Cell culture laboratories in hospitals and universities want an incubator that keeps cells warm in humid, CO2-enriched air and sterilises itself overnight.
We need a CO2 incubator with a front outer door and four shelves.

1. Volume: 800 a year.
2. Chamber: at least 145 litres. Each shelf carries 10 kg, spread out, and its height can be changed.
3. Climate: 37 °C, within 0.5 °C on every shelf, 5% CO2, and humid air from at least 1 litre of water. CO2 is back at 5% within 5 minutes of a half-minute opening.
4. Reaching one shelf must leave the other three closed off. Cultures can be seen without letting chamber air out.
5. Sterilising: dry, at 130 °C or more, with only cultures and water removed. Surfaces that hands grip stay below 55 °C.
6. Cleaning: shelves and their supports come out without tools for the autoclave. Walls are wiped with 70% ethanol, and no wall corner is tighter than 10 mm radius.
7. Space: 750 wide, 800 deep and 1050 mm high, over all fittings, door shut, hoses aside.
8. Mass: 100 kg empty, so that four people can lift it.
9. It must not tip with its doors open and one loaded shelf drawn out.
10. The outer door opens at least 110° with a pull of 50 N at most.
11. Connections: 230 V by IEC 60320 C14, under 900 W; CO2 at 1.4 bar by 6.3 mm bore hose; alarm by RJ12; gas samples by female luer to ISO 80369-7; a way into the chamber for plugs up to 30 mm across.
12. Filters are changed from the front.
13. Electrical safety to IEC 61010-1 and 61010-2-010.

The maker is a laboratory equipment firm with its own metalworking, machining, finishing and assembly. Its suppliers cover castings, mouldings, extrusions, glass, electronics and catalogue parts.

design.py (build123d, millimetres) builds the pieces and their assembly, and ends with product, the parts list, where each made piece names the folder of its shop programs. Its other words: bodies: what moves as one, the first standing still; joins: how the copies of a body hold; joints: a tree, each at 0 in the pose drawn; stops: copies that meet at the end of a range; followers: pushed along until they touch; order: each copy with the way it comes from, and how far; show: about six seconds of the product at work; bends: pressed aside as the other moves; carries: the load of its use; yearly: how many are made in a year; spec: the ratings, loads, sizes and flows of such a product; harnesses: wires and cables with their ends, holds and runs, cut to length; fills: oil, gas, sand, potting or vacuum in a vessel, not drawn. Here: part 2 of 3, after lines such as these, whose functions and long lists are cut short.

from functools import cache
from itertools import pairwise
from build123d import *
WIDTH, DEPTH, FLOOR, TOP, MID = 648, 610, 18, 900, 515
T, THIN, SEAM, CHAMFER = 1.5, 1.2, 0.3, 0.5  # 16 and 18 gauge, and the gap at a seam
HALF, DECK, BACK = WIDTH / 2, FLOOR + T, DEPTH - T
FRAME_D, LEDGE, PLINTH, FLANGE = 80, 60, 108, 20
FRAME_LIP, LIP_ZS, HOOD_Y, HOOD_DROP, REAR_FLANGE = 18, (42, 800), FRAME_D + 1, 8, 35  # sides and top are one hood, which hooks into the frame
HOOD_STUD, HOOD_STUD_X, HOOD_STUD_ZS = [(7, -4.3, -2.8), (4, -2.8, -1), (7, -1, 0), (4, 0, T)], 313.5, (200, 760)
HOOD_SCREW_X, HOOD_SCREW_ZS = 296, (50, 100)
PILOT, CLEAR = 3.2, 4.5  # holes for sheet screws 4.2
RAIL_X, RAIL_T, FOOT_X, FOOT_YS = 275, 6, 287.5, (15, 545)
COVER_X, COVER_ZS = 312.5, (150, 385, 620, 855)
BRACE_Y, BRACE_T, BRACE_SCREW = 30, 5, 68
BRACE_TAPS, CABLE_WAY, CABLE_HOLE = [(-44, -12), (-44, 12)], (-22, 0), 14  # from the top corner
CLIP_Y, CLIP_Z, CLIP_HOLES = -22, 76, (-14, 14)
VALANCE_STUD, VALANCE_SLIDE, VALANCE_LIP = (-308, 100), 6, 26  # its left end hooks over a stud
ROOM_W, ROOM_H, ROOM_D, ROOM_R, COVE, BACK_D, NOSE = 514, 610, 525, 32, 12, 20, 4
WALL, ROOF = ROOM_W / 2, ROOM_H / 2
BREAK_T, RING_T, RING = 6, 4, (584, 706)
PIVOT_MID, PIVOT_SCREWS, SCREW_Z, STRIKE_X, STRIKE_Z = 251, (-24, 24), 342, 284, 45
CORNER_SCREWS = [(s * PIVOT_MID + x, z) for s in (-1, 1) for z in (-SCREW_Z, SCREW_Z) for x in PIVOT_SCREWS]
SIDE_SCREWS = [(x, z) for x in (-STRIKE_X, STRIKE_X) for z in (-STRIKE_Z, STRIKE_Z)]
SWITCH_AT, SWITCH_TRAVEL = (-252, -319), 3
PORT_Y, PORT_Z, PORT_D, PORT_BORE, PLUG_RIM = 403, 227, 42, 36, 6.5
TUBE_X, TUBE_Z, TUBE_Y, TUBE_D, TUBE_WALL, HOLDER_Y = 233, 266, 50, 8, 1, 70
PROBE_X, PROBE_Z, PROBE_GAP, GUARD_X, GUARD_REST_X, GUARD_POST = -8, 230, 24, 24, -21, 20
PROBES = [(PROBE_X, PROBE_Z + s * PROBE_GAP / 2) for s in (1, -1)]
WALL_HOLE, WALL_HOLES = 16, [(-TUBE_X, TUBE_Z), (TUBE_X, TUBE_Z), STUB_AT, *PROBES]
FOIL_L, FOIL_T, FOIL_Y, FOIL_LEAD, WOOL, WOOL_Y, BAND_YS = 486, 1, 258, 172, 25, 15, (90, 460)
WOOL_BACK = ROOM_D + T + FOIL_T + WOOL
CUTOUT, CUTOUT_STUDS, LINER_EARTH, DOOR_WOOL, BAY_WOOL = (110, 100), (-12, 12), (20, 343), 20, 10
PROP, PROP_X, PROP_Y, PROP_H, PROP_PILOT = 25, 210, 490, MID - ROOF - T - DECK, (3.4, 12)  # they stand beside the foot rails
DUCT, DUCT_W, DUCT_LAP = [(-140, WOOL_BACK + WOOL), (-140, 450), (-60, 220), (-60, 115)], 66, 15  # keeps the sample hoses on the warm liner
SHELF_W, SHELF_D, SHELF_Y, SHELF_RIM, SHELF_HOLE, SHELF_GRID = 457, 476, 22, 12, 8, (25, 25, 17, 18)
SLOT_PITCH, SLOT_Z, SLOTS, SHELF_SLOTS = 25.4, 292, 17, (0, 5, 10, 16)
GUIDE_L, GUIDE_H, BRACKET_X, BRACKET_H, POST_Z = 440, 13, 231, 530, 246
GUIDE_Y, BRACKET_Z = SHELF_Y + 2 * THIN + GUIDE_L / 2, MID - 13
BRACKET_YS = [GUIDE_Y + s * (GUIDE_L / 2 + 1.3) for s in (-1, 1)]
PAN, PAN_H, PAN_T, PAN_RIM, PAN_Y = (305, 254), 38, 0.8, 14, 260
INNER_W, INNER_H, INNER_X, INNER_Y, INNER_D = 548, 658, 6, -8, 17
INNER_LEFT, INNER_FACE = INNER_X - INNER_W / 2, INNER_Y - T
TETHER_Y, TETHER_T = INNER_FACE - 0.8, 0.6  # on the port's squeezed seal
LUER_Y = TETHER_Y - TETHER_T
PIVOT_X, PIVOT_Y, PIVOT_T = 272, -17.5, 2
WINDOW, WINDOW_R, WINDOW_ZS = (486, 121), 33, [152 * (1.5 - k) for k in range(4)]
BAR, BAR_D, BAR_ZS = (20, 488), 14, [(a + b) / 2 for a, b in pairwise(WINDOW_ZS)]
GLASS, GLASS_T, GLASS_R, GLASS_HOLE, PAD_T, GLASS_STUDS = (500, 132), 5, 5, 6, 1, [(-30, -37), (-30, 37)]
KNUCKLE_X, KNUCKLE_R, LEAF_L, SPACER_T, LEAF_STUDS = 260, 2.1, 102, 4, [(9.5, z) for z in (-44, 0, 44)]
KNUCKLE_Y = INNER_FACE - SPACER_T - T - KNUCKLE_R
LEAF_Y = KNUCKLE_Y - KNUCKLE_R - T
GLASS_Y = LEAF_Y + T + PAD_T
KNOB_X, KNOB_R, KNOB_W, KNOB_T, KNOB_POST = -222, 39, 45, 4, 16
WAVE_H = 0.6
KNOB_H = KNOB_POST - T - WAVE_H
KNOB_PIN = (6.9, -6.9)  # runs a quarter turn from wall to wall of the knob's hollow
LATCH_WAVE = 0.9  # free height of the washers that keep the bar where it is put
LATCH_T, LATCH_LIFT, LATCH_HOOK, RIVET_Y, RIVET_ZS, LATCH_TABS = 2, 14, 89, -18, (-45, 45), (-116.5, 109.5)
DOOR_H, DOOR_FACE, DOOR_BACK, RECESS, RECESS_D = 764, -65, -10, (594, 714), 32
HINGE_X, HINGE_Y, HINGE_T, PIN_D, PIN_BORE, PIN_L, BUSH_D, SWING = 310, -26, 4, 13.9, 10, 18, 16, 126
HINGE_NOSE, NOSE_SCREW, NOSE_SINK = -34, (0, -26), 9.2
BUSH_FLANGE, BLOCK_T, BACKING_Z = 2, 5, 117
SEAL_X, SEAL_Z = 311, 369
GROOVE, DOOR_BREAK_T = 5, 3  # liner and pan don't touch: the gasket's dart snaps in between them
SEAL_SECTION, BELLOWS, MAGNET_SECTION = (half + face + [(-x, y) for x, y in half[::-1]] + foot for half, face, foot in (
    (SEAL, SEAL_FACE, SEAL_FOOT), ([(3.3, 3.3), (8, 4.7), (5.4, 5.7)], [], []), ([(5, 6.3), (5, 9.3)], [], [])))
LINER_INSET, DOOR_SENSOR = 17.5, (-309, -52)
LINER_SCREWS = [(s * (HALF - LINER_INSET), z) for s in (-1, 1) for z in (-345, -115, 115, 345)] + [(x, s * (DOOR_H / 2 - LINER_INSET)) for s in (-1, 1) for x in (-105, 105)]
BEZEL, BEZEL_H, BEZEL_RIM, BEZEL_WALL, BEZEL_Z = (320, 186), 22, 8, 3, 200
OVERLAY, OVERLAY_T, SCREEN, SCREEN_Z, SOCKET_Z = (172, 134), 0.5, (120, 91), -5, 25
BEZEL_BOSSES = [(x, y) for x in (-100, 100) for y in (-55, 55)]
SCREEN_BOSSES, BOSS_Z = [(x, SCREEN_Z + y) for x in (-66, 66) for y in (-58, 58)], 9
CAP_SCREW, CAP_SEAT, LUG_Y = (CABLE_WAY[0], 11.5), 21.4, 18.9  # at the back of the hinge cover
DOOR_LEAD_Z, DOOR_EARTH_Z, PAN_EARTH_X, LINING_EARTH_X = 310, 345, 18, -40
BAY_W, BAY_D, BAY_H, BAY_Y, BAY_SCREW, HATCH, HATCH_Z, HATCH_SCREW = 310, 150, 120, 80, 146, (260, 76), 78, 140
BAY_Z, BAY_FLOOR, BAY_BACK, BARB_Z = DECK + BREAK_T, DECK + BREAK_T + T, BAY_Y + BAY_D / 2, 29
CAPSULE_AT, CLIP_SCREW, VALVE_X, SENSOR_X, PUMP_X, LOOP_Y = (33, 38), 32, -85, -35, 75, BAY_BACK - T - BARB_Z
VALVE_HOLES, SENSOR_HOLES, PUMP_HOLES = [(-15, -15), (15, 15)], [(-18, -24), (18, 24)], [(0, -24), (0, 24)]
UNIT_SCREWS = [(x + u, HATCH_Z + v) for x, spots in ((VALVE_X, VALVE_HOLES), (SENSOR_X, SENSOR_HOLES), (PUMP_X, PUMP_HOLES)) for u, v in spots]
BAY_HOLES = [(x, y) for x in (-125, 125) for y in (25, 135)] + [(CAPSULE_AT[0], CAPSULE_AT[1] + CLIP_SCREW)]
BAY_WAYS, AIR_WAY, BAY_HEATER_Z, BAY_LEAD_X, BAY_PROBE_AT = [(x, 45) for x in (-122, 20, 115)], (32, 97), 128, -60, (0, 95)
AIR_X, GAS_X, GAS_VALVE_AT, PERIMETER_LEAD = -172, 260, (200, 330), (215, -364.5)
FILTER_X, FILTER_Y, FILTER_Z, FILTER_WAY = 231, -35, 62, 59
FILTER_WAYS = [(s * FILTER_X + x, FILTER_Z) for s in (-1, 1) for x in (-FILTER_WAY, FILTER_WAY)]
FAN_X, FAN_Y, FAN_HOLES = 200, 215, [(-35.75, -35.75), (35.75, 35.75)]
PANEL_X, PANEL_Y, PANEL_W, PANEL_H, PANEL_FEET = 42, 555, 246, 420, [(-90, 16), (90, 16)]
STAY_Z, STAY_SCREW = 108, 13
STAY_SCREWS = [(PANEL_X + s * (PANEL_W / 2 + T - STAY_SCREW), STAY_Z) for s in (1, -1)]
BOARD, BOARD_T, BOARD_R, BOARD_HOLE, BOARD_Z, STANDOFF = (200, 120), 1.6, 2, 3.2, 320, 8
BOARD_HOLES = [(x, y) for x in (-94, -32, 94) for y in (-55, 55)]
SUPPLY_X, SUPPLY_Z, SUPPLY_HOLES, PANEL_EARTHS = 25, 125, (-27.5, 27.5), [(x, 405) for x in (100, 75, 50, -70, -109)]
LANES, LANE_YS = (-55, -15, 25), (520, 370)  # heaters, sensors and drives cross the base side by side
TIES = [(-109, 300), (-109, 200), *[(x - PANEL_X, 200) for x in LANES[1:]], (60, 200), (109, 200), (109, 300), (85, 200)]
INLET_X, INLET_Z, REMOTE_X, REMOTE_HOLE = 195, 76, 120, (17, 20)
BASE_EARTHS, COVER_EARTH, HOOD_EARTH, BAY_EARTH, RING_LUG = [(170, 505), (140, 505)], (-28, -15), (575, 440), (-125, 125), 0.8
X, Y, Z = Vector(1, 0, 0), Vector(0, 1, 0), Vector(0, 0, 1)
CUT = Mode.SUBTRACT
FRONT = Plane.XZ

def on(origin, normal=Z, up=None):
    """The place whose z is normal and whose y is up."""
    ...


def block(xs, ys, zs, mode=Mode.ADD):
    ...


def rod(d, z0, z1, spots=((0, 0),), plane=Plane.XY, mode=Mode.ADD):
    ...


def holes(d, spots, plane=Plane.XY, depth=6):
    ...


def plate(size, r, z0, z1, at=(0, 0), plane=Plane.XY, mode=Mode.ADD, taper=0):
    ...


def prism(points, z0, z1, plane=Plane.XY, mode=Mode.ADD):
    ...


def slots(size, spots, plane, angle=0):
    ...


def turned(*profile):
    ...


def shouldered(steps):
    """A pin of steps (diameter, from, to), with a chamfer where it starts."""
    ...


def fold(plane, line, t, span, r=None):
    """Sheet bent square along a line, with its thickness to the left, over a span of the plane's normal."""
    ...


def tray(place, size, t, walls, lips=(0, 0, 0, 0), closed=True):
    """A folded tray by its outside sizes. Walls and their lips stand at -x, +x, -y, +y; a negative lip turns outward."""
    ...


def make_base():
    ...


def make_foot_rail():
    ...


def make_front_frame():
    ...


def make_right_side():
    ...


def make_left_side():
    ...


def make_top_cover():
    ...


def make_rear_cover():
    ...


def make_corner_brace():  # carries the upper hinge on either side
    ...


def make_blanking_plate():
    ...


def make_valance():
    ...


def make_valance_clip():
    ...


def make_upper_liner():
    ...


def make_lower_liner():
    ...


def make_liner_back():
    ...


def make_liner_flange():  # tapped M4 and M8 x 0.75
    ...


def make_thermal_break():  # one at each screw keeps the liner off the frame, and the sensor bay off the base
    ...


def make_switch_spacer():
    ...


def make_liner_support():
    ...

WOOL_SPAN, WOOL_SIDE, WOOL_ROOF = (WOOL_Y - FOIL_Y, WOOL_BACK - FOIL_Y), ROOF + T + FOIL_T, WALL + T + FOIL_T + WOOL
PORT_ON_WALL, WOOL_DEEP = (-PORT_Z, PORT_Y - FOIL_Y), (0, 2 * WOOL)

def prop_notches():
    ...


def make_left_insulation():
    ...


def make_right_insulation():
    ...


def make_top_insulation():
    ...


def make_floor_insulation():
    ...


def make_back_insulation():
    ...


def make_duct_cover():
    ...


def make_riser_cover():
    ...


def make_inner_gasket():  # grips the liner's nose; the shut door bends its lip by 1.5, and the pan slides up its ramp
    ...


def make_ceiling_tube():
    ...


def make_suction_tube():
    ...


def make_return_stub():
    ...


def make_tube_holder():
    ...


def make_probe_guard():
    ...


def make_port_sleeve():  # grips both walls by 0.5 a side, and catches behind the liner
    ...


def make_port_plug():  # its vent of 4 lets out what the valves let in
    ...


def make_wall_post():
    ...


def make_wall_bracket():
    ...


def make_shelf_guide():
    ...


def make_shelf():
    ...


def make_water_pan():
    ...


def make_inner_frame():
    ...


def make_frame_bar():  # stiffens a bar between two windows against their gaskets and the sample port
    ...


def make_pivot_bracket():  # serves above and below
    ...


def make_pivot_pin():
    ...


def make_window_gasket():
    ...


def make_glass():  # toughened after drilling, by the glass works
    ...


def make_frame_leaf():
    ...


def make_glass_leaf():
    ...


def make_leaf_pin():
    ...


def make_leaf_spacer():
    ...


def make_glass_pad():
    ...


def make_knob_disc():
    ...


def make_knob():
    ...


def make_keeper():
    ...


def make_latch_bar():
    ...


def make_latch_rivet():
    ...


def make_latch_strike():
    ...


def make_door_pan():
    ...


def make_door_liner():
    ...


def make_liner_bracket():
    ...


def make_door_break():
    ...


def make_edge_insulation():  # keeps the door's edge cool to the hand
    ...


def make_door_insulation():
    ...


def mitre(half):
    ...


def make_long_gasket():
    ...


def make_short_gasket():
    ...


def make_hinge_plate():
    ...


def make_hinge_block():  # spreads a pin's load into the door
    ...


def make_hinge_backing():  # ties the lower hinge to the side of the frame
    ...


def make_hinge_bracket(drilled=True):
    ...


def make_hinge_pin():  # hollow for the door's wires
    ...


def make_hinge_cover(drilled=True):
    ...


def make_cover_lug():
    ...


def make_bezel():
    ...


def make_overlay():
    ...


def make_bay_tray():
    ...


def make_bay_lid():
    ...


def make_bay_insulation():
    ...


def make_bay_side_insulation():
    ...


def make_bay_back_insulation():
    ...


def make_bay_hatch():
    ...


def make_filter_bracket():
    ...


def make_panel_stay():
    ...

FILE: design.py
def make_electronics_panel():
    with BuildPart() as p:
        tray(on((0, 0, PANEL_H / 2), Y), (PANEL_W, PANEL_H), T, (12, 12, 26, 0), closed=False)
        holes(CLEAR, PANEL_FEET)
        holes(4.2, [(-x, BOARD_Z + z) for x, z in BOARD_HOLES], FRONT)
        holes(3.4, [(SUPPLY_X + x, SUPPLY_Z) for x in SUPPLY_HOLES], FRONT)
        plate((130, 60), 10, -3, 1, (-45, 60), FRONT, CUT)  # way for the wires
        slots((6, 3), [(x + u, z) for x, z in TIES for u in (-4, 4)], FRONT, 90)
    return p.part


def make_control_board():
    with BuildPart() as p:
        plate(BOARD, BOARD_R, 0, BOARD_T)
        holes(BOARD_HOLE, BOARD_HOLES)
    return p.part



@cache
def make_screw(d, length, head, high):
    tip = (0.4, 0.8 * d) if d % 1 else (0.39 * d, 0.12 * d)
    with BuildPart() as p:
        add(turned((0, -length), (tip[0], -length), (d / 2, tip[1] - length), (d / 2, 0), (head / 2, 0), (head / 2, high / 2), (0.3 * head, high), (0, high)))
        with Locations((0, 0, high), Pos(0, 0, high) * Rot(Z=90)):
            Box(head / 2, d / 5, high, mode=CUT)
    return p.part


def make_countersunk_screw():
    with BuildPart() as p:
        add(turned((0, -10), (1.55, -10), (2, -9.5), (2, -2.48), (4.48, 0), (0, 0)))
        hexagon(2.5, -1.5, 0, CUT)
    return p.part


@cache
def make_thumb_screw():
    return turned((0, -8), (1.55, -8), (2, -7.5), (2, 0), (4, 0), (4, 6), (8, 6), (8, 9), (7.5, 9.5), (0, 9.5))


@cache
def make_clinch_nut():
    return turned((2, -0.9), (2.7, -0.9), (2.7, 0), (3.95, 0), (3.95, 2), (2, 2))


@cache
def make_ring(bore, d, high):
    return turned((bore / 2, 0), (d / 2, 0), (d / 2, high), (bore / 2, high))


@cache
def make_shoulder_washer():  # keeps the stud off the glass
    return turned((2.15, -4.5), (2.75, -4.5), (2.75, 0), (9, 0), (9, 1), (2.15, 1))


@cache
def make_stud(d, length):
    return turned((0, 0), (d / 2, 0), (d / 2, length - 0.5), (d / 2 - 0.45, length), (0, length))


@cache
def make_weld_stud(d, length, flange):
    return turned((0, 0), (flange / 2, 0), (flange / 2, 1), (d / 2, 1), (d / 2, length - 0.5), (d / 2 - 0.45, length), (0, length))


def hexagon(flats, z0, z1, mode=Mode.ADD):
    with BuildSketch(Plane.XY.offset(z0)) as outline:
        RegularPolygon(flats / 2, 6, major_radius=False)
    extrude(outline.sketch, z1 - z0, mode=mode)


@cache
def make_nut(d, flats, high, dome=False):
    with BuildPart() as p:
        hexagon(flats, 0, high)
        if dome:
            rod(6.6, high, 8)
            fillet(p.edges().sort_by(Axis.Z)[-1], 3.1)
        rod(d, 0, 4.8 if dome else high, mode=CUT)
    return p.part


@cache
def make_k_nut():
    with BuildPart() as p:
        add(make_ring(4.3, 8, 1))
        add(Pos(0, 0, 1) * make_nut(4, 7, 3.2))
    return p.part


@cache
def make_grommet(bore, groove, d, t, lip):  # its tapered lip leads it into the hole
    with BuildPart() as p:
        rod(d, 0, lip)
        fillet(p.edges().group_by(Axis.Z)[-1], 0.4 * lip)
        add(turned((0, 0), (groove / 2, 0), (groove / 2, -t), (d / 2, -t), (groove / 2 - 0.5, -t - lip), (0, -t - lip)))
        holes(bore, [(0, 0)])
    return p.part


def slit(body):
    """Four slits let the barbs of a snap-in part give."""
    with BuildPart() as p:
        add(body)
        with Locations((0, 0, 10)), PolarLocations(0, 2, 45, 180):
            Box(20, 1.5, 20, mode=CUT)
    return p.part


@cache
def make_bush(bore, d, flange, lip, grip):
    a, r, barb = bore / 2, d / 2, grip + 0.1
    return slit(turned((a, -lip), (flange / 2, -lip), (flange / 2, 0), (r, 0), (r, barb), (r + 0.6, barb), (r - 0.2, barb + 4), (a, barb + 4)))


@cache
def make_hole_plug():
    r = BUSH_D / 2
    return slit(turned((0, -1.5), (9, -1.2), (10, 0), (r, 0), (r, THIN + 0.1), (r + 0.35, THIN + 0.1), (r - 0.5, 9), (r - 1.2, 9), (r - 1.2, 0), (0, 0)))


def make_foot():
    with BuildPart() as p:
        add(turned((0, -12), (14.5, -12), (15, -11.5), (15, -8), (14, -7), (5, -7), (5, 29), (4, 30), (0, 30)))
        hexagon(17, -7, 0)
    return p.part


@cache
def make_magnet_strip(half):
    with BuildPart() as p:
        with BuildSketch():
            Polygon(*MAGNET_SECTION, align=None)
        mitre(half)
    return p.part


def foil(size, lead=(0, FOIL_LEAD)):
    plate(size, 5, 0, FOIL_T)
    plate((14, 14), 2, FOIL_T, 4, lead)


def make_foil_heater(size, lead, opening=None):
    with BuildPart() as p:
        foil(size, lead)
        if opening:
            plate(opening, 5, 0, FOIL_T, mode=CUT)
    return p.part


def make_wall_heater():  # the foils cover the liner's flats up to its coves
    with BuildPart() as p:
        foil((ROOM_H - 2 * ROOM_R - 6, FOIL_L))
        holes(PORT_D + 10, [PORT_ON_WALL])
    return p.part


def make_roof_and_floor_heater():
    with BuildPart() as p:
        foil((ROOM_W - 2 * ROOM_R - 4, FOIL_L))
        prop_notches()
    return p.part


def make_back_heater():
    with BuildPart() as p:
        foil((FOIL_L, ROOM_H - 2 * COVE - 6))
        holes(22, [(-x, z) for x, z in WALL_HOLES])
        holes(10, [(x - CUTOUT[0], CUTOUT[1]) for x in CUTOUT_STUDS])
    return p.part


def make_band():
    size = 2 * WOOL_ROOF, 2 * (WOOL_SIDE + WOOL)
    with BuildPart() as p:
        plate([side + 1 for side in size], 1, -6, 6)
        plate(size, 0.5, -6, 6, mode=CUT)
    return p.part


def make_seam_seal():  # squeezed to 1
    with BuildPart() as p:
        block((4 - HALF, HALF - 4), (0, 1.5), (-14.5, -0.5))
    return p.part


def make_cut_out():
    with BuildPart() as p:
        plate((32, 17), 8, 0, 1)
        rod(15, 0, 13)
        for x in (-6, 6):
            block((x - 0.4, x + 0.4), (-3.15, 3.15), (13, 22))
        holes(3.4, [(x, 0) for x in CUTOUT_STUDS])
    return p.part


def make_probe():
    with BuildPart() as p:
        with BuildLine():
            FilletPolyline((0, 0, 0), (0, 0, 13), (67, 0, 13), radius=6)
        with BuildSketch():
            Circle(2.5)
        sweep()
        rod(TUBE_D, -16, 5)
    return p.part


def make_door_switch():
    return turned((0, -22), (3.5, -22), (3.5, -12), (4, -12), (4, 0), (6, 0), (6, 1.5), (5.5, 2), (2.1, 2), (2.1, -6), (0, -6))


def make_luer_port():  # female luer, ISO 80369-7
    with BuildPart() as p:
        hexagon(11, 0, 3.5)
        add(turned((0, -9), (3.175, -9), (3.175, 12), (0, 12)))
        add(turned((0, -9), (1.25, -9), (1.25, 3), (1.875, 3), (2.145, 12), (0, 12)), mode=CUT)
    return p.part


def make_luer_cap():  # male luer
    return turned((0, -5.7), (1.975, -5.7), (2.215, 2.3), (5, 2.3), (5, 7), (3.5, 7), (3.5, 8), (5, 8), (5, 10), (0, 10))


def make_cap_tether():  # the port clamps it level, between the two glass doors
    high = 20.4
    with BuildPart() as p:
        fold(FRONT, [(0, 0), (19, 0), (19, high), (-11, high)], TETHER_T, (-3.5, 3.5), 8)
        for bore, z in ((6.4, 0), (7.1, high - TETHER_T)):
            rod(11, z, z + TETHER_T)
            rod(bore, z, z + TETHER_T, mode=CUT)
    return p.part


def barb(plane, root, bore=4.5):
    """A tail for hose of 6.3 bore, 16 long."""
    add(turned((bore / 2, 0), (3.3, 0), (3.3, 9), (3.8, 9), (3, 16), (bore / 2, 16)).moved(plane.offset(root).location))


def way(normal, z=0):
    return Plane(on((0, 0, z), normal))


@cache
def make_gas_union():
    with BuildPart() as p:
        hexagon(17, 0, 5)
        rod(12, -10, 0)
        holes(4.5, [(0, 0)], depth=10)
        barb(Plane.XY, 5)
        barb(way(-Z), 10)
    return p.part


@cache
def make_inline_filter(d, length, hub):
    with BuildPart() as p:
        Cylinder(d / 2, length)
        fillet(p.edges().filter_by(GeomType.CIRCLE), 3)
        Cylinder(6.2, length + 2 * hub)
        holes(4.5, [(0, 0)], depth=length + hub)
        for normal in (Z, -Z):
            barb(way(normal), length / 2 + hub)
    return p.part


def make_capsule_clip():  # its mouth looks at the hatch
    high = HATCH_Z - BAY_FLOOR
    with BuildPart() as p:
        with BuildSketch(Plane.YZ):
            with Locations((0, high)):
                Circle(25.7)
            with Locations((16, 0)):
                Rectangle(46, 2, align=(Align.CENTER, Align.MIN))
            Rectangle(2, high, align=(Align.CENTER, Align.MIN))
            with Locations((0, high)):
                Circle(24.8, mode=CUT)
            with Locations((-25, high)):
                Rectangle(28, 52, mode=CUT)
        extrude(amount=8, both=True)
        holes(CLEAR, [(0, CLIP_SCREW)])
    return p.part


def xh_socket(pins, mouth):  # JST XH
    for size, mode in (((2.5 * pins + 4, 7, 8), Mode.ADD), ((2.5 * pins + 2.6, 6, 6), CUT)):
        with Locations(mouth):
            Box(*size, align=(Align.CENTER, Align.CENTER, Align.MAX), mode=mode)


def flow_unit(size, high, foot, screws, ports):
    """A footed body whose hose tails meet inside it."""
    plate(foot, 4, 0, 2)
    holes(CLEAR, screws)
    plate(size, 3, 2, high)
    for normal in ports:
        root = abs(normal.dot(Vector(size))) / 2
        barb(way(normal, BARB_Z), root)
        rod(4.5, -2, root, plane=way(normal, BARB_Z), mode=CUT)


PUMP_SOCKET, SENSOR_SOCKET, VALVE_SOCKET = on((21, 0, 65), X), Pos(0, 0, 52), on((-18, 0, 55), -X)


def make_air_pump():
    with BuildPart() as p:
        flow_unit((32, 32), 40, (32, 60), PUMP_HOLES, (X, -X))
        rod(28, 40, 78)
        xh_socket(2, PUMP_SOCKET)
    return p.part


def make_co2_sensor():
    with BuildPart() as p:
        flow_unit((54, 36), 45, (54, 60), SENSOR_HOLES, (X, Y))
        xh_socket(4, SENSOR_SOCKET)
    return p.part


def make_valve(*ports):
    with BuildPart() as p:
        flow_unit((20, 20), 38, (40, 40), VALVE_HOLES, ports)
        rod(22, 38, 68)
        xh_socket(2, VALVE_SOCKET)
    return p.part


def make_air_valve():  # room air comes in through its coil
    with BuildPart() as p:
        add(make_valve(Y, -X))
        barb(Plane.XY, 68)
        rod(4.5, BARB_Z, 68, mode=CUT)
    return p.part


@cache
def make_fan_frame():
    with BuildPart() as p:
        plate((80, 80), 4, 0, 25)
        holes(76.4, [(0, 0)], depth=25)
        holes(4.3, [(x, y) for x, _ in FAN_HOLES for _, y in FAN_HOLES], depth=25)
        rod(35, 0, 3)
        with Locations((0, 0, 1.5)), PolarLocations(0, 2, angular_range=180):
            Box(78, 4, 3)
    return p.part


@cache
def make_fan_rotor():
    with BuildPart() as p:
        rod(35, 3.2, 24)
        with Locations((0, 0, 14)), PolarLocations(25, 7):
            Box(22, 20, 1.2, rotation=(50, 0, 0))
    return p.part


@cache
def make_fan_guard():  # keeps hoses and wires off the blades
    with BuildPart() as p:
        plate((80, 80), 4, 0, 1)
        for d in (76, 60, 44):
            holes(d, [(0, 0)])
            rod(d - 13, 0, 1)
        with Locations((0, 0, 0.5)), PolarLocations(0, 2, angular_range=180):
            Box(78, 2, 1)
        holes(4.3, [(x, y) for x, _ in FAN_HOLES for _, y in FAN_HOLES])
    return p.part


def make_power_supply():  # with its own fuse and overload trip
    with BuildPart() as p:
        block((-39, 25), (-25.5, 25.5), (0, 28))
        block((25, 39), (-22, 22), (0, 15))
        rod(5.3, 15, 17.5, [(32, 7.62 * k) for k in range(-2, 3)])
        holes(3, [(x, 0) for x in SUPPLY_HOLES], depth=3.5)
    return p.part


def make_mains_inlet():  # IEC 60320 C14
    with BuildPart() as p:
        plate((31, 51.5), 2, 0, 3)
        plate((27.1, 47.1), 2.3, -24, 0)
        prism([(-12.3, -21.8), (12.3, -21.8), (12.3, -10.2), (7.3, -5.2), (-7.3, -5.2), (-12.3, -10.2)], -13.5, 3, mode=CUT)
        for x, y, tip in ((-7, -15.5, 0), (7, -15.5, 0), (0, -11.5, 3)):  # earth makes first
            block((x - 1, x + 1), (y - 2, y + 2), (-13.5, tip))
        with Locations((0, -11.5, -28), (-4, 14, -28), (4, 14, -28)):
            Box(0.8, 4.8, 8)
        block((-9.6, 9.6), (7.5, 20.5), (-6, 3), CUT)
        block((-12, 12), (-3.5, 4), (3, 3.6))  # fuse drawer
        for s in (-1, 1):
            prism([(s * 13.25, -T - 0.1), (s * 14.4, -T - 0.1), (s * 13.25, -T - 7)], -4, 4, FRONT)
    return p.part


def make_remote_socket():  # RJ12
    with BuildPart() as p:
        plate([side + 4 for side in REMOTE_HOLE], 2, 0, 2)
        plate([side - 0.4 for side in REMOTE_HOLE], 1, -18, 0)
        block((-4.95, 4.95), (-2, 4.85), (-11, 2), CUT)
        block((-2, 2), (-5, -2), (-11, 2), CUT)
        for s in (-1, 1):
            prism([(s * 8, -T - 0.1), (s * 9.1, -T - 0.1), (s * 8, -T - 7)], -4, 4, FRONT)
    return p.part


def make_rocker():
    with BuildPart() as p:
        prism([(-8.8, 3.2), (0, 1.8), (8.8, 3.2), (8.2, -3), (-8.2, -3)], -6.3, 6.3, FRONT)
    return p.part


def make_touch_screen():
    with BuildPart() as p:
        plate((144, 104), 2, BOSS_Z - 2, BEZEL_H - BEZEL_WALL - 0.2, (0, SCREEN_Z))
        plate(SCREEN, 1, BOSS_Z, BEZEL_H - OVERLAY_T, (0, SCREEN_Z))
        plate((144, 126), 3, BOSS_Z - T, BOSS_Z, (0, SCREEN_Z))
        holes(3.4, SCREEN_BOSSES, depth=BOSS_Z)
        plate((14, 7), 1, 2, BOSS_Z, (0, SOCKET_Z))
        block((-6.3, 6.3), (SOCKET_Z - 3, SOCKET_Z + 3), (2, 8), CUT)
    return p.part


@cache
def make_tie_mount():
    with BuildPart() as p:
        plate((19, 19), 2, 0, 1.2)
        block((-4.5, 4.5), (-2.5, 2.5), (1.2, 4.4))
        block((-2.5, 2.5), (-3, 3), (1.2, 3.2), CUT)
    return p.part


def make_bay_probe():
    with BuildPart() as p:
        plate((8, 16), 2, 0, 4)
    return p.part


# Places
RAIL_Y = DOOR_FACE + 3 + 320
VALVE_SCREWS = [(GAS_VALVE_AT[0] + x, GAS_VALVE_AT[1] + y) for x, y in VALVE_HOLES]
MIDDLE = Pos(0, 0, MID)


def facing(x, y, z, normal=-Y):
    """A place that looks along y, at z above the middle of the chamber."""
    return on((x, y, MID + z), normal)


WALLS = [on((-WALL - T, FOIL_Y, MID), -X, Y), on((WALL + T, FOIL_Y, MID), X, Y), on((0, FOIL_Y, MID + ROOF + T), Z), on((0, FOIL_Y, MID - ROOF - T), -Z), facing(0, ROOM_D + T, 0, Y)]
CORNERS = [Pos(HALF, BRACE_Y, TOP), Pos(-HALF, BRACE_Y, TOP) * Rot(Z=180)]
TUBES = [Pos(x, ROOM_D, MID + z) * Rot(Y=90) for x, z in WALL_HOLES[:3]]
FEET = [Pos(s * FOOT_X, y, FLOOR - RAIL_T) for s in (-1, 1) for y in FOOT_YS]
FANS = [Pos(x, FAN_Y, DECK) for x in (-FAN_X, FAN_X)]
PIVOTS = [Pos(PIVOT_MID, 0, MID + s * (INNER_H / 2 + 1 + play)) * Rot(Y=90 - 90 * s) for s, play in ((1, 0.5), (-1, 0))]
SEALS = [Pos(0, DOOR_BACK, MID) * Rot(Y=angle) * Pos(x, 0) for angle, x in ((0, SEAL_X), (180, SEAL_X), (90, SEAL_Z), (270, SEAL_Z))]
BUSHES = [on((x, HINGE_Y, MID + s * DOOR_H / 2), -s * Z) for x in (HINGE_X, -HINGE_X) for s in (1, -1)]
KNOBS = [facing(KNOB_X, GLASS_Y, z) for z in WINDOW_ZS]
SHELF_ZS = [SLOT_Z + k * SLOT_PITCH for k in SHELF_SLOTS]
BEZEL_AT, PANEL_AT = facing(0, DOOR_FACE, BEZEL_Z), Pos(PANEL_X, PANEL_Y, DECK)
BOARD_AT, SUPPLY_AT = PANEL_AT * on((0, T + STANDOFF, BOARD_Z), Y), PANEL_AT * on((SUPPLY_X, T, SUPPLY_Z), Y, -Z)
INLET_AT, REMOTE_AT = (on((x, BACK - T, INLET_Z), Y) for x in (INLET_X, REMOTE_X))
CUTOUT_AT = facing(CUTOUT[0], ROOM_D + T + FOIL_T, CUTOUT[1], Y)
EARTHS = [*[Pos(*spot, DECK) for spot in BASE_EARTHS], facing(LINING_EARTH_X, DOOR_BACK - RECESS_D, DOOR_EARTH_Z),
          facing(LINER_EARTH[0], T + BREAK_T + RING_T, LINER_EARTH[1], Y), facing(COVER_EARTH[0], BACK, COVER_EARTH[1]),
          *[PANEL_AT * on((x, T, z), Y) for x, z in PANEL_EARTHS], facing(PAN_EARTH_X, DOOR_FACE + THIN, DOOR_EARTH_Z, Y), on((T - HALF, *HOOD_EARTH), X)]  # the last two are on aluminium
RING_SEATS = [*[place * Pos(0, 0, 1) for place in EARTHS], on((BAY_EARTH[0], BAY_BACK, BAY_EARTH[1]), Y)]
UNIONS = [on((x, BACK - T, DECK + BARB_Z), Y) for x in (AIR_X, GAS_X)]
FILTERS, FILTER_FEET = [on((s * FILTER_X, FILTER_Y, FILTER_Z), X) for s in (-1, 1)], [on((s * (FILTER_X + 7), 0, FILTER_Z), -Y, s * X) for s in (-1, 1)]
AIR_VALVE, SENSOR, PUMP = (on((x, BAY_BACK - T, HATCH_Z), -Y) for x in (VALVE_X, SENSOR_X, PUMP_X))
CAPSULE, GAS_VALVE, BAY_FOIL = on((*CAPSULE_AT, HATCH_Z), X), Pos(*GAS_VALVE_AT, DECK), on((0, BAY_BACK, BAY_HEATER_Z), Y)
DOOR_SCREWS = [Pos(x, DOOR_BACK, MID + z) * Rot(Y=angle) for (x, z), angle in zip(LINER_SCREWS, [180] * 4 + [0] * 4 + [90] * 2 + [270] * 2)]
DOOR_SENSOR_AT, WOOL_UNDER = Pos(*DOOR_SENSOR, MID - DOOR_H / 2), MID - WOOL_SIDE - WOOL
DOOR_FOIL, PERIMETER, SWITCH_SEAT = facing(0, DOOR_BACK - RECESS_D, 0), facing(0, T, 0, Y), facing(SWITCH_AT[0], 0, SWITCH_AT[1])
MOUNTS = [*[on((x, DOOR_FACE + THIN, TOP - 16), Y) for x in (50, 250)], Pos(225, 40, TOP - T) * Rot(X=180)]
POSTS = [on((s * BRACKET_X, y, BRACKET_Z + z), s * X) for y in BRACKET_YS[::-1] for z in (-POST_Z, POST_Z) for s in (-1, 1)]
BRACKET_TOP, LATCH_GRIP = MID - DOOR_H / 2 - BUSH_FLANGE, (INNER_LEFT + 8, INNER_Y - INNER_D - 3, MID + LATCH_TABS[1])

if __name__ == "__main__":
    rail, brace, post, bracket = make_foot_rail(), make_corner_brace(), make_wall_post(), make_wall_bracket()
    guide, shelf, bar, holder, support = make_shelf_guide(), make_shelf(), make_frame_bar(), make_tube_holder(), make_liner_support()
    pivot, pivot_pin, hinge_pin, rivet, keeper = make_pivot_bracket(), make_pivot_pin(), make_hinge_pin(), make_latch_rivet(), make_keeper()
    gasket, glass, pad, disc, knob = make_window_gasket(), make_glass(), make_glass_pad(), make_knob_disc(), make_knob()
    frame_leaf, glass_leaf, leaf_pin, spacer = make_frame_leaf(), make_glass_leaf(), make_leaf_pin(), make_leaf_spacer()
    long_gasket, short_gasket, filter_bracket, hinge_block = make_long_gasket(), make_short_gasket(), make_filter_bracket(), make_hinge_block()
    sheet_screw, small_screw, m4x12 = make_screw(4.2, 9.5, 8, 3.5), make_screw(2.9, 9.5, 5.5, 2.4), make_screw(4, 12, 8, 3.1)
    m4x8, m3x6, cap_nut = make_screw(4, 8, 8, 3.1), make_screw(3, 6, 5.6, 2.4), make_nut(4, 7, 3.2, True)
    wall_heater, roof_heater, band, probe, foot = make_wall_heater(), make_roof_and_floor_heater(), make_band(), make_probe(), make_foot()
    liner_bracket, edge_wool, side_wool, stay = make_liner_bracket(), make_edge_insulation(), make_bay_side_insulation(), make_panel_stay()
    hood_stud, grommet, lock_nut = shouldered(HOOD_STUD), make_grommet(12, 16, 18.5, T, 2), make_nut(12, 17, 4)
    glass_studs = [facing(KNUCKLE_X + x, LEAF_Y, z + v, Y) for z in WINDOW_ZS for x, v in GLASS_STUDS]
    frame_studs = [facing(KNUCKLE_X + x, INNER_Y, z + v) for z in WINDOW_ZS for x, v in LEAF_STUDS]
    glass_back = T + PAD_T + GLASS_T
    assembly = Compound(children=[
        Pos(0, 0, FLOOR) * make_base(),  # Base-1
        *[Pos(s * FOOT_X, RAIL_Y, FLOOR) * Rot(Y=90 - 90 * s) * Pos(0, 0, RAIL_T * (s < 0)) * rail for s in (-1, 1)],  # Foot rail
        *[place * foot for place in FEET],  # Levelling foot
        MIDDLE * make_front_frame(),  # Front frame-1
        Pos(-HALF, 0, TOP) * make_left_side(),  # Left side-1
        Pos(HALF, 0, TOP) * make_right_side(),  # Right side-1
        Pos(0, 0, TOP) * make_top_cover(),  # Top cover-1
        *[on((x, HOOD_Y, z), Y) * hood_stud for x in (-HOOD_STUD_X, HOOD_STUD_X) for z in HOOD_STUD_ZS],  # Hood stud
        *[on((x, BACK, z), Y) * sheet_screw for x in (-HOOD_SCREW_X, HOOD_SCREW_X) for z in HOOD_SCREW_ZS],  # Hood screw
        Pos(0, FRAME_D, TOP) * make_seam_seal(),  # Seam seal-1
        facing(0, BACK, 0, Y) * make_rear_cover(),  # Rear cover-1
        *[on((x, BACK + THIN, z), Y) * sheet_screw for x in (-COVER_X, COVER_X) for z in COVER_ZS],  # Cover screw
        *[place * brace for place in CORNERS],  # Corner brace
        *[place * on((0, 0, -BRACE_SCREW), X) * m4x8 for place in CORNERS],  # Brace screw
        CORNERS[1] * make_blanking_plate(),  # Blanking plate-1
        *[place * Pos(*spot, z) * make_screw(5, 12, 9.5, 3.7) for place, z in zip(CORNERS, (HINGE_T, T)) for spot in BRACE_TAPS],  # Hinge screw
        Pos(0, 0, FLOOR) * make_valance(),  # Valance-1
        Pos(HALF - THIN, 0, CLIP_Z) * make_valance_clip(),  # Valance clip-1
        on((VALANCE_STUD[0], 0, VALANCE_STUD[1]), Y) * hood_stud,  # Valance stud-1
        *[on((HALF, CLIP_Y, CLIP_Z + z), X) * sheet_screw for z in CLIP_HOLES],  # Valance screw

        MIDDLE * make_lower_liner(),  # Lower liner-1
        MIDDLE * make_upper_liner(),  # Upper liner-1
        facing(0, ROOM_D, 0) * make_liner_back(),  # Liner back-1
        facing(0, T + BREAK_T, 0) * make_liner_flange(),  # Liner flange-1
        *[facing(x, T, z, Y) * make_thermal_break() for x, z in CORNER_SCREWS + SIDE_SCREWS],  # Thermal break
        *[Pos(*spot, DECK) * make_thermal_break() for spot in BAY_HOLES],  # Thermal break
        facing(SWITCH_AT[0], T, SWITCH_AT[1], Y) * make_switch_spacer(),  # Switch spacer-1
        *[facing(x, 0, z) * m4x12 for x, z in CORNER_SCREWS[:4] + SIDE_SCREWS[2:]],  # Liner screw
        *[Pos(x, PROP_Y, DECK) * support for x in (-PROP_X, PROP_X)],  # Liner support
        *[on((x, PROP_Y, FLOOR), -Z) * sheet_screw for x in (-PROP_X, PROP_X)],  # Support screw
        *[place * wall_heater for place in WALLS[:2]],  # Wall heater
        *[place * roof_heater for place in WALLS[2:4]],  # Roof and floor heater
        WALLS[4] * make_back_heater(),  # Back heater-1
        WALLS[0] * make_left_insulation(),  # Left insulation-1
        WALLS[1] * make_right_insulation(),  # Right insulation-1
        WALLS[2] * make_top_insulation(),  # Top insulation-1
        WALLS[3] * make_floor_insulation(),  # Floor insulation-1
        WALLS[4] * make_back_insulation(),  # Back insulation-1
        *[facing(0, y, 0) * band for y in BAND_YS],  # Band
        Pos(0, 0, WOOL_UNDER - WOOL) * make_duct_cover(),  # Duct cover-1
        facing(0, WOOL_BACK + WOOL, 0) * make_riser_cover(),  # Riser cover-1
        PERIMETER * make_foil_heater((610, 744), PERIMETER_LEAD, (592, 714)),  # Perimeter heater-1
        CUTOUT_AT * make_cut_out(),  # Cut-out-1
        *[CUTOUT_AT * Pos(x, 0, -FOIL_T) * make_weld_stud(3, 6, 8.5) for x in CUTOUT_STUDS],  # Cut-out stud
        *[CUTOUT_AT * Pos(x, 0, 1) * Rot(Z=90) * make_nut(3, 5.5, 2.4) for x in CUTOUT_STUDS],  # Cut-out nut
        facing(0, 0, 0) * make_inner_gasket(),  # Inner gasket-1
        *[facing(x, ROOM_D, z) * make_grommet(7, WALL_HOLE, 18.5, T, 2.5) for x, z in WALL_HOLES],  # Chamber grommet
        TUBES[0] * make_suction_tube(),  # Suction tube-1
        TUBES[1] * make_ceiling_tube(),  # Ceiling tube-1
        *[facing(s * TUBE_X, HOLDER_Y, TUBE_Z, -s * Y) * holder for s in (-1, 1)],  # Tube holder
        TUBES[2] * make_return_stub(),  # Return stub-1
        *[facing(x, ROOM_D, z) * probe for x, z in PROBES],  # Temperature probe
        *[facing(x, ROOM_D, PROBE_Z) * make_ring(3, 6, GUARD_POST) for x in (GUARD_X, GUARD_REST_X)],  # Guard post
        facing(GUARD_X, ROOM_D - GUARD_POST - THIN, PROBE_Z) * make_probe_guard(),  # Probe guard-1
        facing(GUARD_X, ROOM_D - GUARD_POST - THIN, PROBE_Z) * m3x6,  # Guard screw-1
        facing(HALF, PORT_Y, PORT_Z, X) * make_port_sleeve(),  # Port sleeve-1
        facing(HALF, PORT_Y, PORT_Z, X) * make_port_plug(),  # Port plug-1
        SWITCH_SEAT * make_door_switch(),  # Door switch-1
        facing(SWITCH_AT[0], INNER_Y + 13, SWITCH_AT[1]) * make_stud(4, 13),  # Switch plunger-1

        *[place * post for place in POSTS[2:]],  # Wall post
        *[place * Pos(0, 0, T) * make_ring(4, 12, WALL - BRACKET_X - T) for place in POSTS[:2]],  # Wall bush
        *[place * Rot(X=180) * make_thumb_screw() for place in POSTS[:2]],  # Thumb screw
        *[on((s * BRACKET_X, y, BRACKET_Z), s * X) * bracket for s in (-1, 1) for y in BRACKET_YS],  # Wall bracket
        *[Pos(s * BRACKET_X, GUIDE_Y, z) * Rot(Z=90 - 90 * s) * guide for s in (-1, 1) for z in SHELF_ZS],  # Shelf guide
        *[Pos(0, SHELF_Y + SHELF_D / 2, z) * shelf for z in SHELF_ZS],  # Shelf
        Pos(0, PAN_Y, MID - ROOF) * make_water_pan(),  # Water pan-1

        Pos(INNER_X, 0, MID) * make_inner_frame(),  # Inner frame-1
        *[on((INNER_X, INNER_Y, MID + z), Y, X) * bar for z in BAR_ZS],  # Frame bar
        *[place * pivot for place in PIVOTS],  # Pivot bracket
        *[place * Pos(s * (PIVOT_X - PIVOT_MID), PIVOT_Y) * pivot_pin for place, s in zip(PIVOTS, (1, -1))],  # Pivot pin
        *[facing(x, -2, z) * make_screw(4, 16, 8, 3.1) for x, z in CORNER_SCREWS[4:] + SIDE_SCREWS[:2]],  # Bracket screw
        Pos(INNER_LEFT, 0, MID) * make_latch_bar(),  # Latch bar-1
        Pos(INNER_LEFT, 0, MID) * make_latch_strike(),  # Latch strike-1
        *[facing(INNER_LEFT, RIVET_Y, z, X) * rivet for z in RIVET_ZS],  # Latch rivet
        *[facing(INNER_LEFT - LATCH_T - WAVE_H, RIVET_Y, z, X) * make_ring(5.2, 9, LATCH_WAVE) for z in RIVET_ZS],  # Latch wave washer
        *[Pos(INNER_LEFT + T, GLASS_Y - T - KNOB_T, MID + z) * keeper for z in WINDOW_ZS],  # Keeper
        *[facing(INNER_X, INNER_FACE, z) * gasket for z in WINDOW_ZS],  # Window gasket
        *[place * make_stud(4, 12) for place in frame_studs],  # Frame stud
        *[facing(KNUCKLE_X, INNER_FACE, z) * spacer for z in WINDOW_ZS],  # Leaf spacer
        *[Pos(KNUCKLE_X, KNUCKLE_Y, MID + z) * frame_leaf for z in WINDOW_ZS],  # Frame leaf
        *[Pos(KNUCKLE_X, KNUCKLE_Y, MID + z) * Rot(Z=180) * glass_leaf for z in WINDOW_ZS],  # Glass leaf
        *[Pos(KNUCKLE_X, KNUCKLE_Y, MID + z) * leaf_pin for z in WINDOW_ZS],  # Leaf pin
        *[place * Pos(0, 0, 2 * T + SPACER_T) * make_ring(4.3, 9, 0.8) for place in frame_studs],  # Frame washer
        *[place * Pos(0, 0, 2 * T + SPACER_T + 0.8) * Rot(Z=90) * cap_nut for place in frame_studs],  # Frame nut
        *[place * make_stud(4, 14) for place in glass_studs],  # Glass stud
        *[facing(KNUCKLE_X, GLASS_Y, z) * pad for z in WINDOW_ZS],  # Glass pad
        *[facing(INNER_X, GLASS_Y + GLASS_T, z) * glass for z in WINDOW_ZS],  # Glass
        *[place * Pos(0, 0, glass_back) * make_shoulder_washer() for place in glass_studs],  # Soft washer
        *[place * Pos(0, 0, glass_back + 1) * make_ring(4.3, 16, 1.2) for place in glass_studs],  # Glass washer
        *[place * Pos(0, 0, glass_back + 2.2) * cap_nut for place in glass_studs],  # Glass nut
        *[place * disc for place in KNOBS],  # Knob disc
        *[place * make_ring(4, 7.1, KNOB_POST) for place in KNOBS],  # Knob post
        *[place * Pos(*KNOB_PIN) * make_stud(3, 5) for place in KNOBS],  # Knob pin
        *[place * Pos(0, 0, T) * knob for place in KNOBS],  # Knob
        *[place * Pos(0, 0, T + KNOB_H) * make_ring(8, 14, WAVE_H) for place in KNOBS],  # Wave washer
        *[place * Pos(0, 0, KNOB_POST) * make_ring(4.3, 12, 1) for place in KNOBS],  # Knob washer

        *[place * Pos(0, 0, KNOB_POST + 1) * m4x8 for place in KNOBS],  # Knob screw
        facing(INNER_X, INNER_FACE, 0) * make_ring(6.4, 11, 1),  # Sample seal-1
        facing(INNER_X, LUER_Y, 0) * make_luer_port(),  # Sample port-1
        facing(INNER_X, INNER_Y + T, 0, Y) * make_nut(6.35, 11, 4),  # Sample nut-1
        facing(INNER_X, LUER_Y - 12, 0) * make_luer_cap(),  # Sample cap-1
        facing(INNER_X, TETHER_Y, 0) * make_cap_tether(),  # Cap tether-1

        MIDDLE * make_door_pan(),  # Door pan-1
        MIDDLE * make_door_liner(),  # Door liner-1
        *[place * Pos(0, -THIN - DOOR_BREAK_T) * liner_bracket for place in DOOR_SCREWS],  # Liner bracket
        *[place * on((0, -THIN, 0), -Y) * make_door_break() for place in DOOR_SCREWS],  # Door break
        *[place * on((0, 0, 0), Y) * small_screw for place in DOOR_SCREWS],  # Door screw
        *[facing(s * (HALF - THIN), -33, z, -s * X) * edge_wool for s in (-1, 1) for z in (-230, 0, 230)],  # Edge insulation
        DOOR_SENSOR_AT * Pos(0, 0, -4.5) * make_stud(12, 35),  # Door sensor-1
        *[DOOR_SENSOR_AT * Pos(0, 0, z) * lock_nut for z in (-4, THIN)],  # Sensor nut
        DOOR_FOIL * make_foil_heater((560, 660), (0, DOOR_LEAD_Z)),  # Door heater-1
        DOOR_FOIL * make_door_insulation(),  # Door insulation-1
        *[place * long_gasket for place in SEALS[:2]],  # Long gasket
        *[place * short_gasket for place in SEALS[2:]],  # Short gasket
        *[place * make_magnet_strip(SEAL_Z) for place in SEALS[:2]],  # Long magnet
        *[place * make_magnet_strip(SEAL_X) for place in SEALS[2:]],  # Short magnet
        *[place * make_bush(PIN_D + 0.2, BUSH_D, 22, BUSH_FLANGE, THIN + BLOCK_T) for place in BUSHES[:2]],  # Hinge bush
        *[place * make_hole_plug() for place in BUSHES[2:]],  # Hole plug
        *[Pos(HINGE_X, HINGE_Y, MID + s * (DOOR_H / 2 - THIN - BLOCK_T / 2)) * hinge_block for s in (1, -1)],  # Hinge block
        Pos(HALF - T, T, BACKING_Z) * make_hinge_backing(),  # Hinge backing-1
        Pos(HINGE_X, HINGE_Y, BRACKET_TOP) * make_hinge_bracket(),  # Hinge bracket-1
        Pos(HINGE_X, HINGE_Y, BRACKET_TOP) * Pos(*NOSE_SCREW, -0.12) * make_countersunk_screw(),  # Nose screw-1
        Pos(HINGE_X, HINGE_Y, BRACKET_TOP) * Pos(*NOSE_SCREW, -HINGE_T) * Rot(X=180) * make_nut(4, 7, 3.2),  # Nose nut-1
        Pos(HINGE_X, HINGE_Y, BRACKET_TOP - HINGE_T) * hinge_pin,  # Hinge pin-1
        on((HINGE_X, HINGE_Y, TOP + HINGE_T), -Z) * hinge_pin,  # Hinge pin-2
        CORNERS[0] * make_hinge_plate(),  # Hinge plate-1
        CORNERS[0] * make_hinge_cover(),  # Hinge cover-1
        CORNERS[0] * make_cover_lug(),  # Cover lug-1
        CORNERS[0] * on((CAP_SCREW[0], CAP_SEAT, CAP_SCREW[1]), Y) * make_screw(2.9, 6.5, 5.5, 2.4),  # Hinge cover screw-1
        CORNERS[0] * on((*CABLE_WAY, HINGE_T), -Z) * make_bush(11, CABLE_HOLE, 17, 1.5, HINGE_T + T + BRACE_T),  # Cable bush-1
        BEZEL_AT * make_bezel(),  # Bezel-1
        BEZEL_AT * Pos(0, 0, BEZEL_H) * make_overlay(),  # Overlay-1
        BEZEL_AT * make_touch_screen(),  # Touch screen-1
        *[BEZEL_AT * on((*spot, BOSS_Z - T), -Z) * small_screw for spot in SCREEN_BOSSES],  # Screen screw
        *[BEZEL_AT * on((*spot, -THIN), -Z) * small_screw for spot in BEZEL_BOSSES],  # Bezel screw

        make_bay_tray(),  # Bay tray-1
        Pos(0, BAY_Y, BAY_Z + BAY_H) * make_bay_lid(),  # Bay lid-1
        Pos(0, BAY_Y, BAY_FLOOR + BAY_H) * make_bay_insulation(),  # Bay insulation-1
        *[on((x, 0, 0), X) * side_wool for x in (-BAY_W / 2 - BAY_WOOL, BAY_W / 2)],  # Bay side insulation
        on((0, BAY_BACK + FOIL_T + BAY_WOOL, 0), -Y) * make_bay_back_insulation(),  # Bay back insulation-1
        *[Pos(x, BAY_Y, BAY_FLOOR + BAY_H) * sheet_screw for x in (-BAY_SCREW, BAY_SCREW)],  # Lid screw
        on((0, 0, HATCH_Z), -Y) * make_bay_hatch(),  # Bay hatch-1
        *[on((x, -T, HATCH_Z), -Y) * sheet_screw for x in (-HATCH_SCREW, HATCH_SCREW)],  # Hatch screw
        *[on((x, BAY_BACK, z), Y) * grommet for x, z in BAY_WAYS],  # Grommet
        *[place * grommet for place in (on((-BAY_W / 2, *AIR_WAY), -X), *[Pos(x, LOOP_Y, BAY_FLOOR + BAY_H) for x in (VALVE_X, SENSOR_X)])],  # Grommet
        *[place * on((0, 0, -FILTER_Y), -Y) * grommet for place in FILTER_FEET],  # Grommet
        *[on((x, 0, z), -Y) * grommet for x, z in FILTER_WAYS],  # Grommet
        *[place * filter_bracket for place in FILTER_FEET],  # Filter bracket
        *[place * make_inline_filter(50, 10, 8) for place in FILTERS],  # Disc filter
        *[place * make_gas_union() for place in UNIONS],  # Gas union
        *[place * Pos(0, 0, -T) * Rot(X=180) * lock_nut for place in UNIONS],  # Union nut
        Pos(*CAPSULE_AT, BAY_FLOOR) * make_capsule_clip(),  # Capsule clip-1
        CAPSULE * make_inline_filter(50, 100, 4),  # HEPA capsule-1
        PUMP * make_air_pump(),  # Air pump-1
        SENSOR * make_co2_sensor(),  # CO2 sensor-1
        AIR_VALVE * make_air_valve(),  # Air valve-1
        *[on((x, BAY_BACK, z), Y) * make_clinch_nut() for x, z in UNIT_SCREWS],  # Unit nut
        *[on((x, BAY_BACK - T - 2, z), -Y) * make_screw(4, 8, 8, 3.1) for x, z in UNIT_SCREWS],  # Unit screw
        BAY_FOIL * make_foil_heater((200, 30), (-BAY_LEAD_X, 0)),  # Bay heater-1
        Pos(*BAY_PROBE_AT, BAY_FLOOR) * make_bay_probe(),  # Bay probe-1
        *[Pos(*spot, BAY_FLOOR + z) * make_screw(4.2, 16, 8, 3.5) for spot, z in zip(BAY_HOLES, (0, 0, 0, 0, 2))],  # Bay screw
        GAS_VALVE * make_valve(Y, -Y),  # CO2 valve-1
        *[Pos(*spot, DECK + 2) * sheet_screw for spot in VALVE_SCREWS],  # Valve screw
        *[place * make_fan_frame() for place in FANS],  # Fan frame
        *[place * make_fan_rotor() for place in FANS],  # Fan rotor
        *[place * Pos(0, 0, 25) * make_fan_guard() for place in FANS],  # Fan guard
        *[place * Pos(*spot, 26) * make_screw(4.2, 32, 8, 3.5) for place in FANS for spot in FAN_HOLES],  # Fan screw

        PANEL_AT * make_electronics_panel(),  # Electronics panel-1
        *[PANEL_AT * Pos(*spot, T) * sheet_screw for spot in PANEL_FEET],  # Panel screw
        *[Pos(PANEL_X + s * (PANEL_W / 2 + T), BACK - 2 * T, STAY_Z) * Rot(Y=90 - 90 * s) * stay for s in (1, -1)],  # Panel stay
        *[on((x, BACK - T, z), Y) * sheet_screw for x, z in STAY_SCREWS],  # Stay screw
        *[BOARD_AT * Pos(*spot, -T - STANDOFF) * make_ring(3, 4.2, T + STANDOFF) for spot in BOARD_HOLES],  # Standoff
        BOARD_AT * make_control_board(),  # Control board-1
        *[BOARD_AT * Pos(*spot, BOARD_T) * m3x6 for spot in BOARD_HOLES],  # Board screw
        SUPPLY_AT * make_power_supply(),  # Power supply-1
        *[SUPPLY_AT * on((x, 0, -T), -Z) * make_screw(3, 4, 5.6, 2.4) for x in SUPPLY_HOLES],  # Supply screw
        INLET_AT * make_mains_inlet(),  # Mains inlet-1
        INLET_AT * Pos(0, 14, 2) * Rot(Y=9) * make_rocker(),  # Rocker-1
        REMOTE_AT * make_remote_socket(),  # Remote socket-1
        *[place * make_tie_mount() for place in MOUNTS],  # Tie mount
        *[place * make_weld_stud(4, 10, 10) for place in EARTHS[:10]],  # Earth stud
        *[place * make_weld_stud(4, 10, 10) for place in EARTHS[10:]],  # Skin stud
        RING_SEATS[-1] * Pos(0, 0, -T) * make_stud(4, 10),  # Bay stud-1
        *[place * Pos(0, 0, RING_LUG) * make_k_nut() for place in RING_SEATS],  # Earth nut
    ])


def many(name, last, first=1):
    return [f"{name}-{k}" for k in range(first, last + 1)]


def ones(*names, k=1):
    return [f"{name}-{k}" for name in names]


def pair(name, k):
    return many(name, 2 * k, 2 * k - 1)


def joined(how, others, base):
    return [[base, other, how] for other in others]


def paired(how, name, base, count, each=1):
    return [[f"{name}-{k + 1}", f"{base}-{k // each + 1}", how] for k in range(count)]


def put(copies, way=None, travel=40, **more):
    copies = copies if isinstance(copies, list) else [copies]
    return {"put": copies, **({"from": way, "travel": travel} if way else {}), **more}


def lowered(copies, *first):
    """In through the open back, then down."""
    return put(copies, path=[*first, (0, 0, 150), (0, DEPTH + 50, 0)])


def on_walls(copies):
    return [put(copy, path=[3 * way, 10 * Y, 60 * way]) for copy, way in zip(copies, (-X, X, Z, -Z, Y))]


def group(name, *steps):
    return {"group": name, "steps": list(steps)}


def joint(name, kind, base, at, axis, span=None, **more):
    return {"name": name, "type": kind, "on": base, "moves": name, "at": at, "axis": axis, **({"range": span} if span else {}), **more}


def tapped(d, pitch, spots, way):
    return [{"male": False, "d": d, "pitch": pitch, "from": Vector(spot), "to": Vector(spot) + way} for spot in spots]


def end(copy, by, place, at=(0, 0, 0), out=Z, **pins):
    """A wire end, given in the coordinates of the piece that stands at place."""
    def point(spot):
        return (place * Pos(spot)).position

    pins = {"pins": {pin: point(spot) for pin, spot in pins.items()}} if pins else {}
    return {"on": copy, "by": by, "at": point(at), "out": point(out) - place.position, **pins}


def plugs(*refs):
    return {ref: {"board": "Control board-1", "ref": ref, "keyed": "by the colour of its housing", "fitted_in_place": True} for ref in refs}


def ring(k, out, stud=None):
    return {**end(stud or f"Earth stud-{k}", "ring M4", RING_SEATS[k - 1]), "out": out, "row": Plane(RING_SEATS[k - 1]).z_dir}


def xh(copy, pins, mouth):
    return {**end(copy, f"JST XH {pins}", mouth), "row": Plane(mouth).x_dir}


def tape(copy, at, along, k=1):
    return {"by": "tape", "on": f"{copy}-{k}", "at": at, "along": along}


def at_step(copy, items):
    """Ends or holds that are made at another step than their harness."""
    return {name: {**item, "after": copy} for name, item in items.items()}


def panel_tie(k):
    return {"tie": "Electronics panel-1", "at": (PANEL_AT * Pos(TIES[k][0], T + 3, TIES[k][1])).position, "along": Z}


def base_ties(lane):
    return {name: {"tie": "Base-1", "at": (LANES[lane], y, DECK + 3), "along": Y} for name, y in zip(("rear", "middle"), LANE_YS)}


def through_panel(lane):
    return (LANES[lane], PANEL_Y + 14, 105), (LANES[lane], PANEL_Y, 78)


def into_bay(k):
    return [(BAY_WAYS[k][0], BAY_BACK + y, BAY_WAYS[k][1]) for y in (15, -10)]


def through_frame(k, *ys):
    return [(FILTER_WAYS[k][0], y, FILTER_Z) for y in ys]


def in_duct(offset):
    return [(x + offset, y, WOOL_UNDER + WOOL - 5.5) for x, y in DUCT[1:3]]


def through_lid(x):
    return [(x, LOOP_Y + 25, WOOL_UNDER + WOOL - 7), (x, LOOP_Y, WOOL_UNDER - 12), (x, LOOP_Y, BAY_Z + BAY_H - 5)]


def laced(*via):
    return {"via": via, "cover": "ties"}
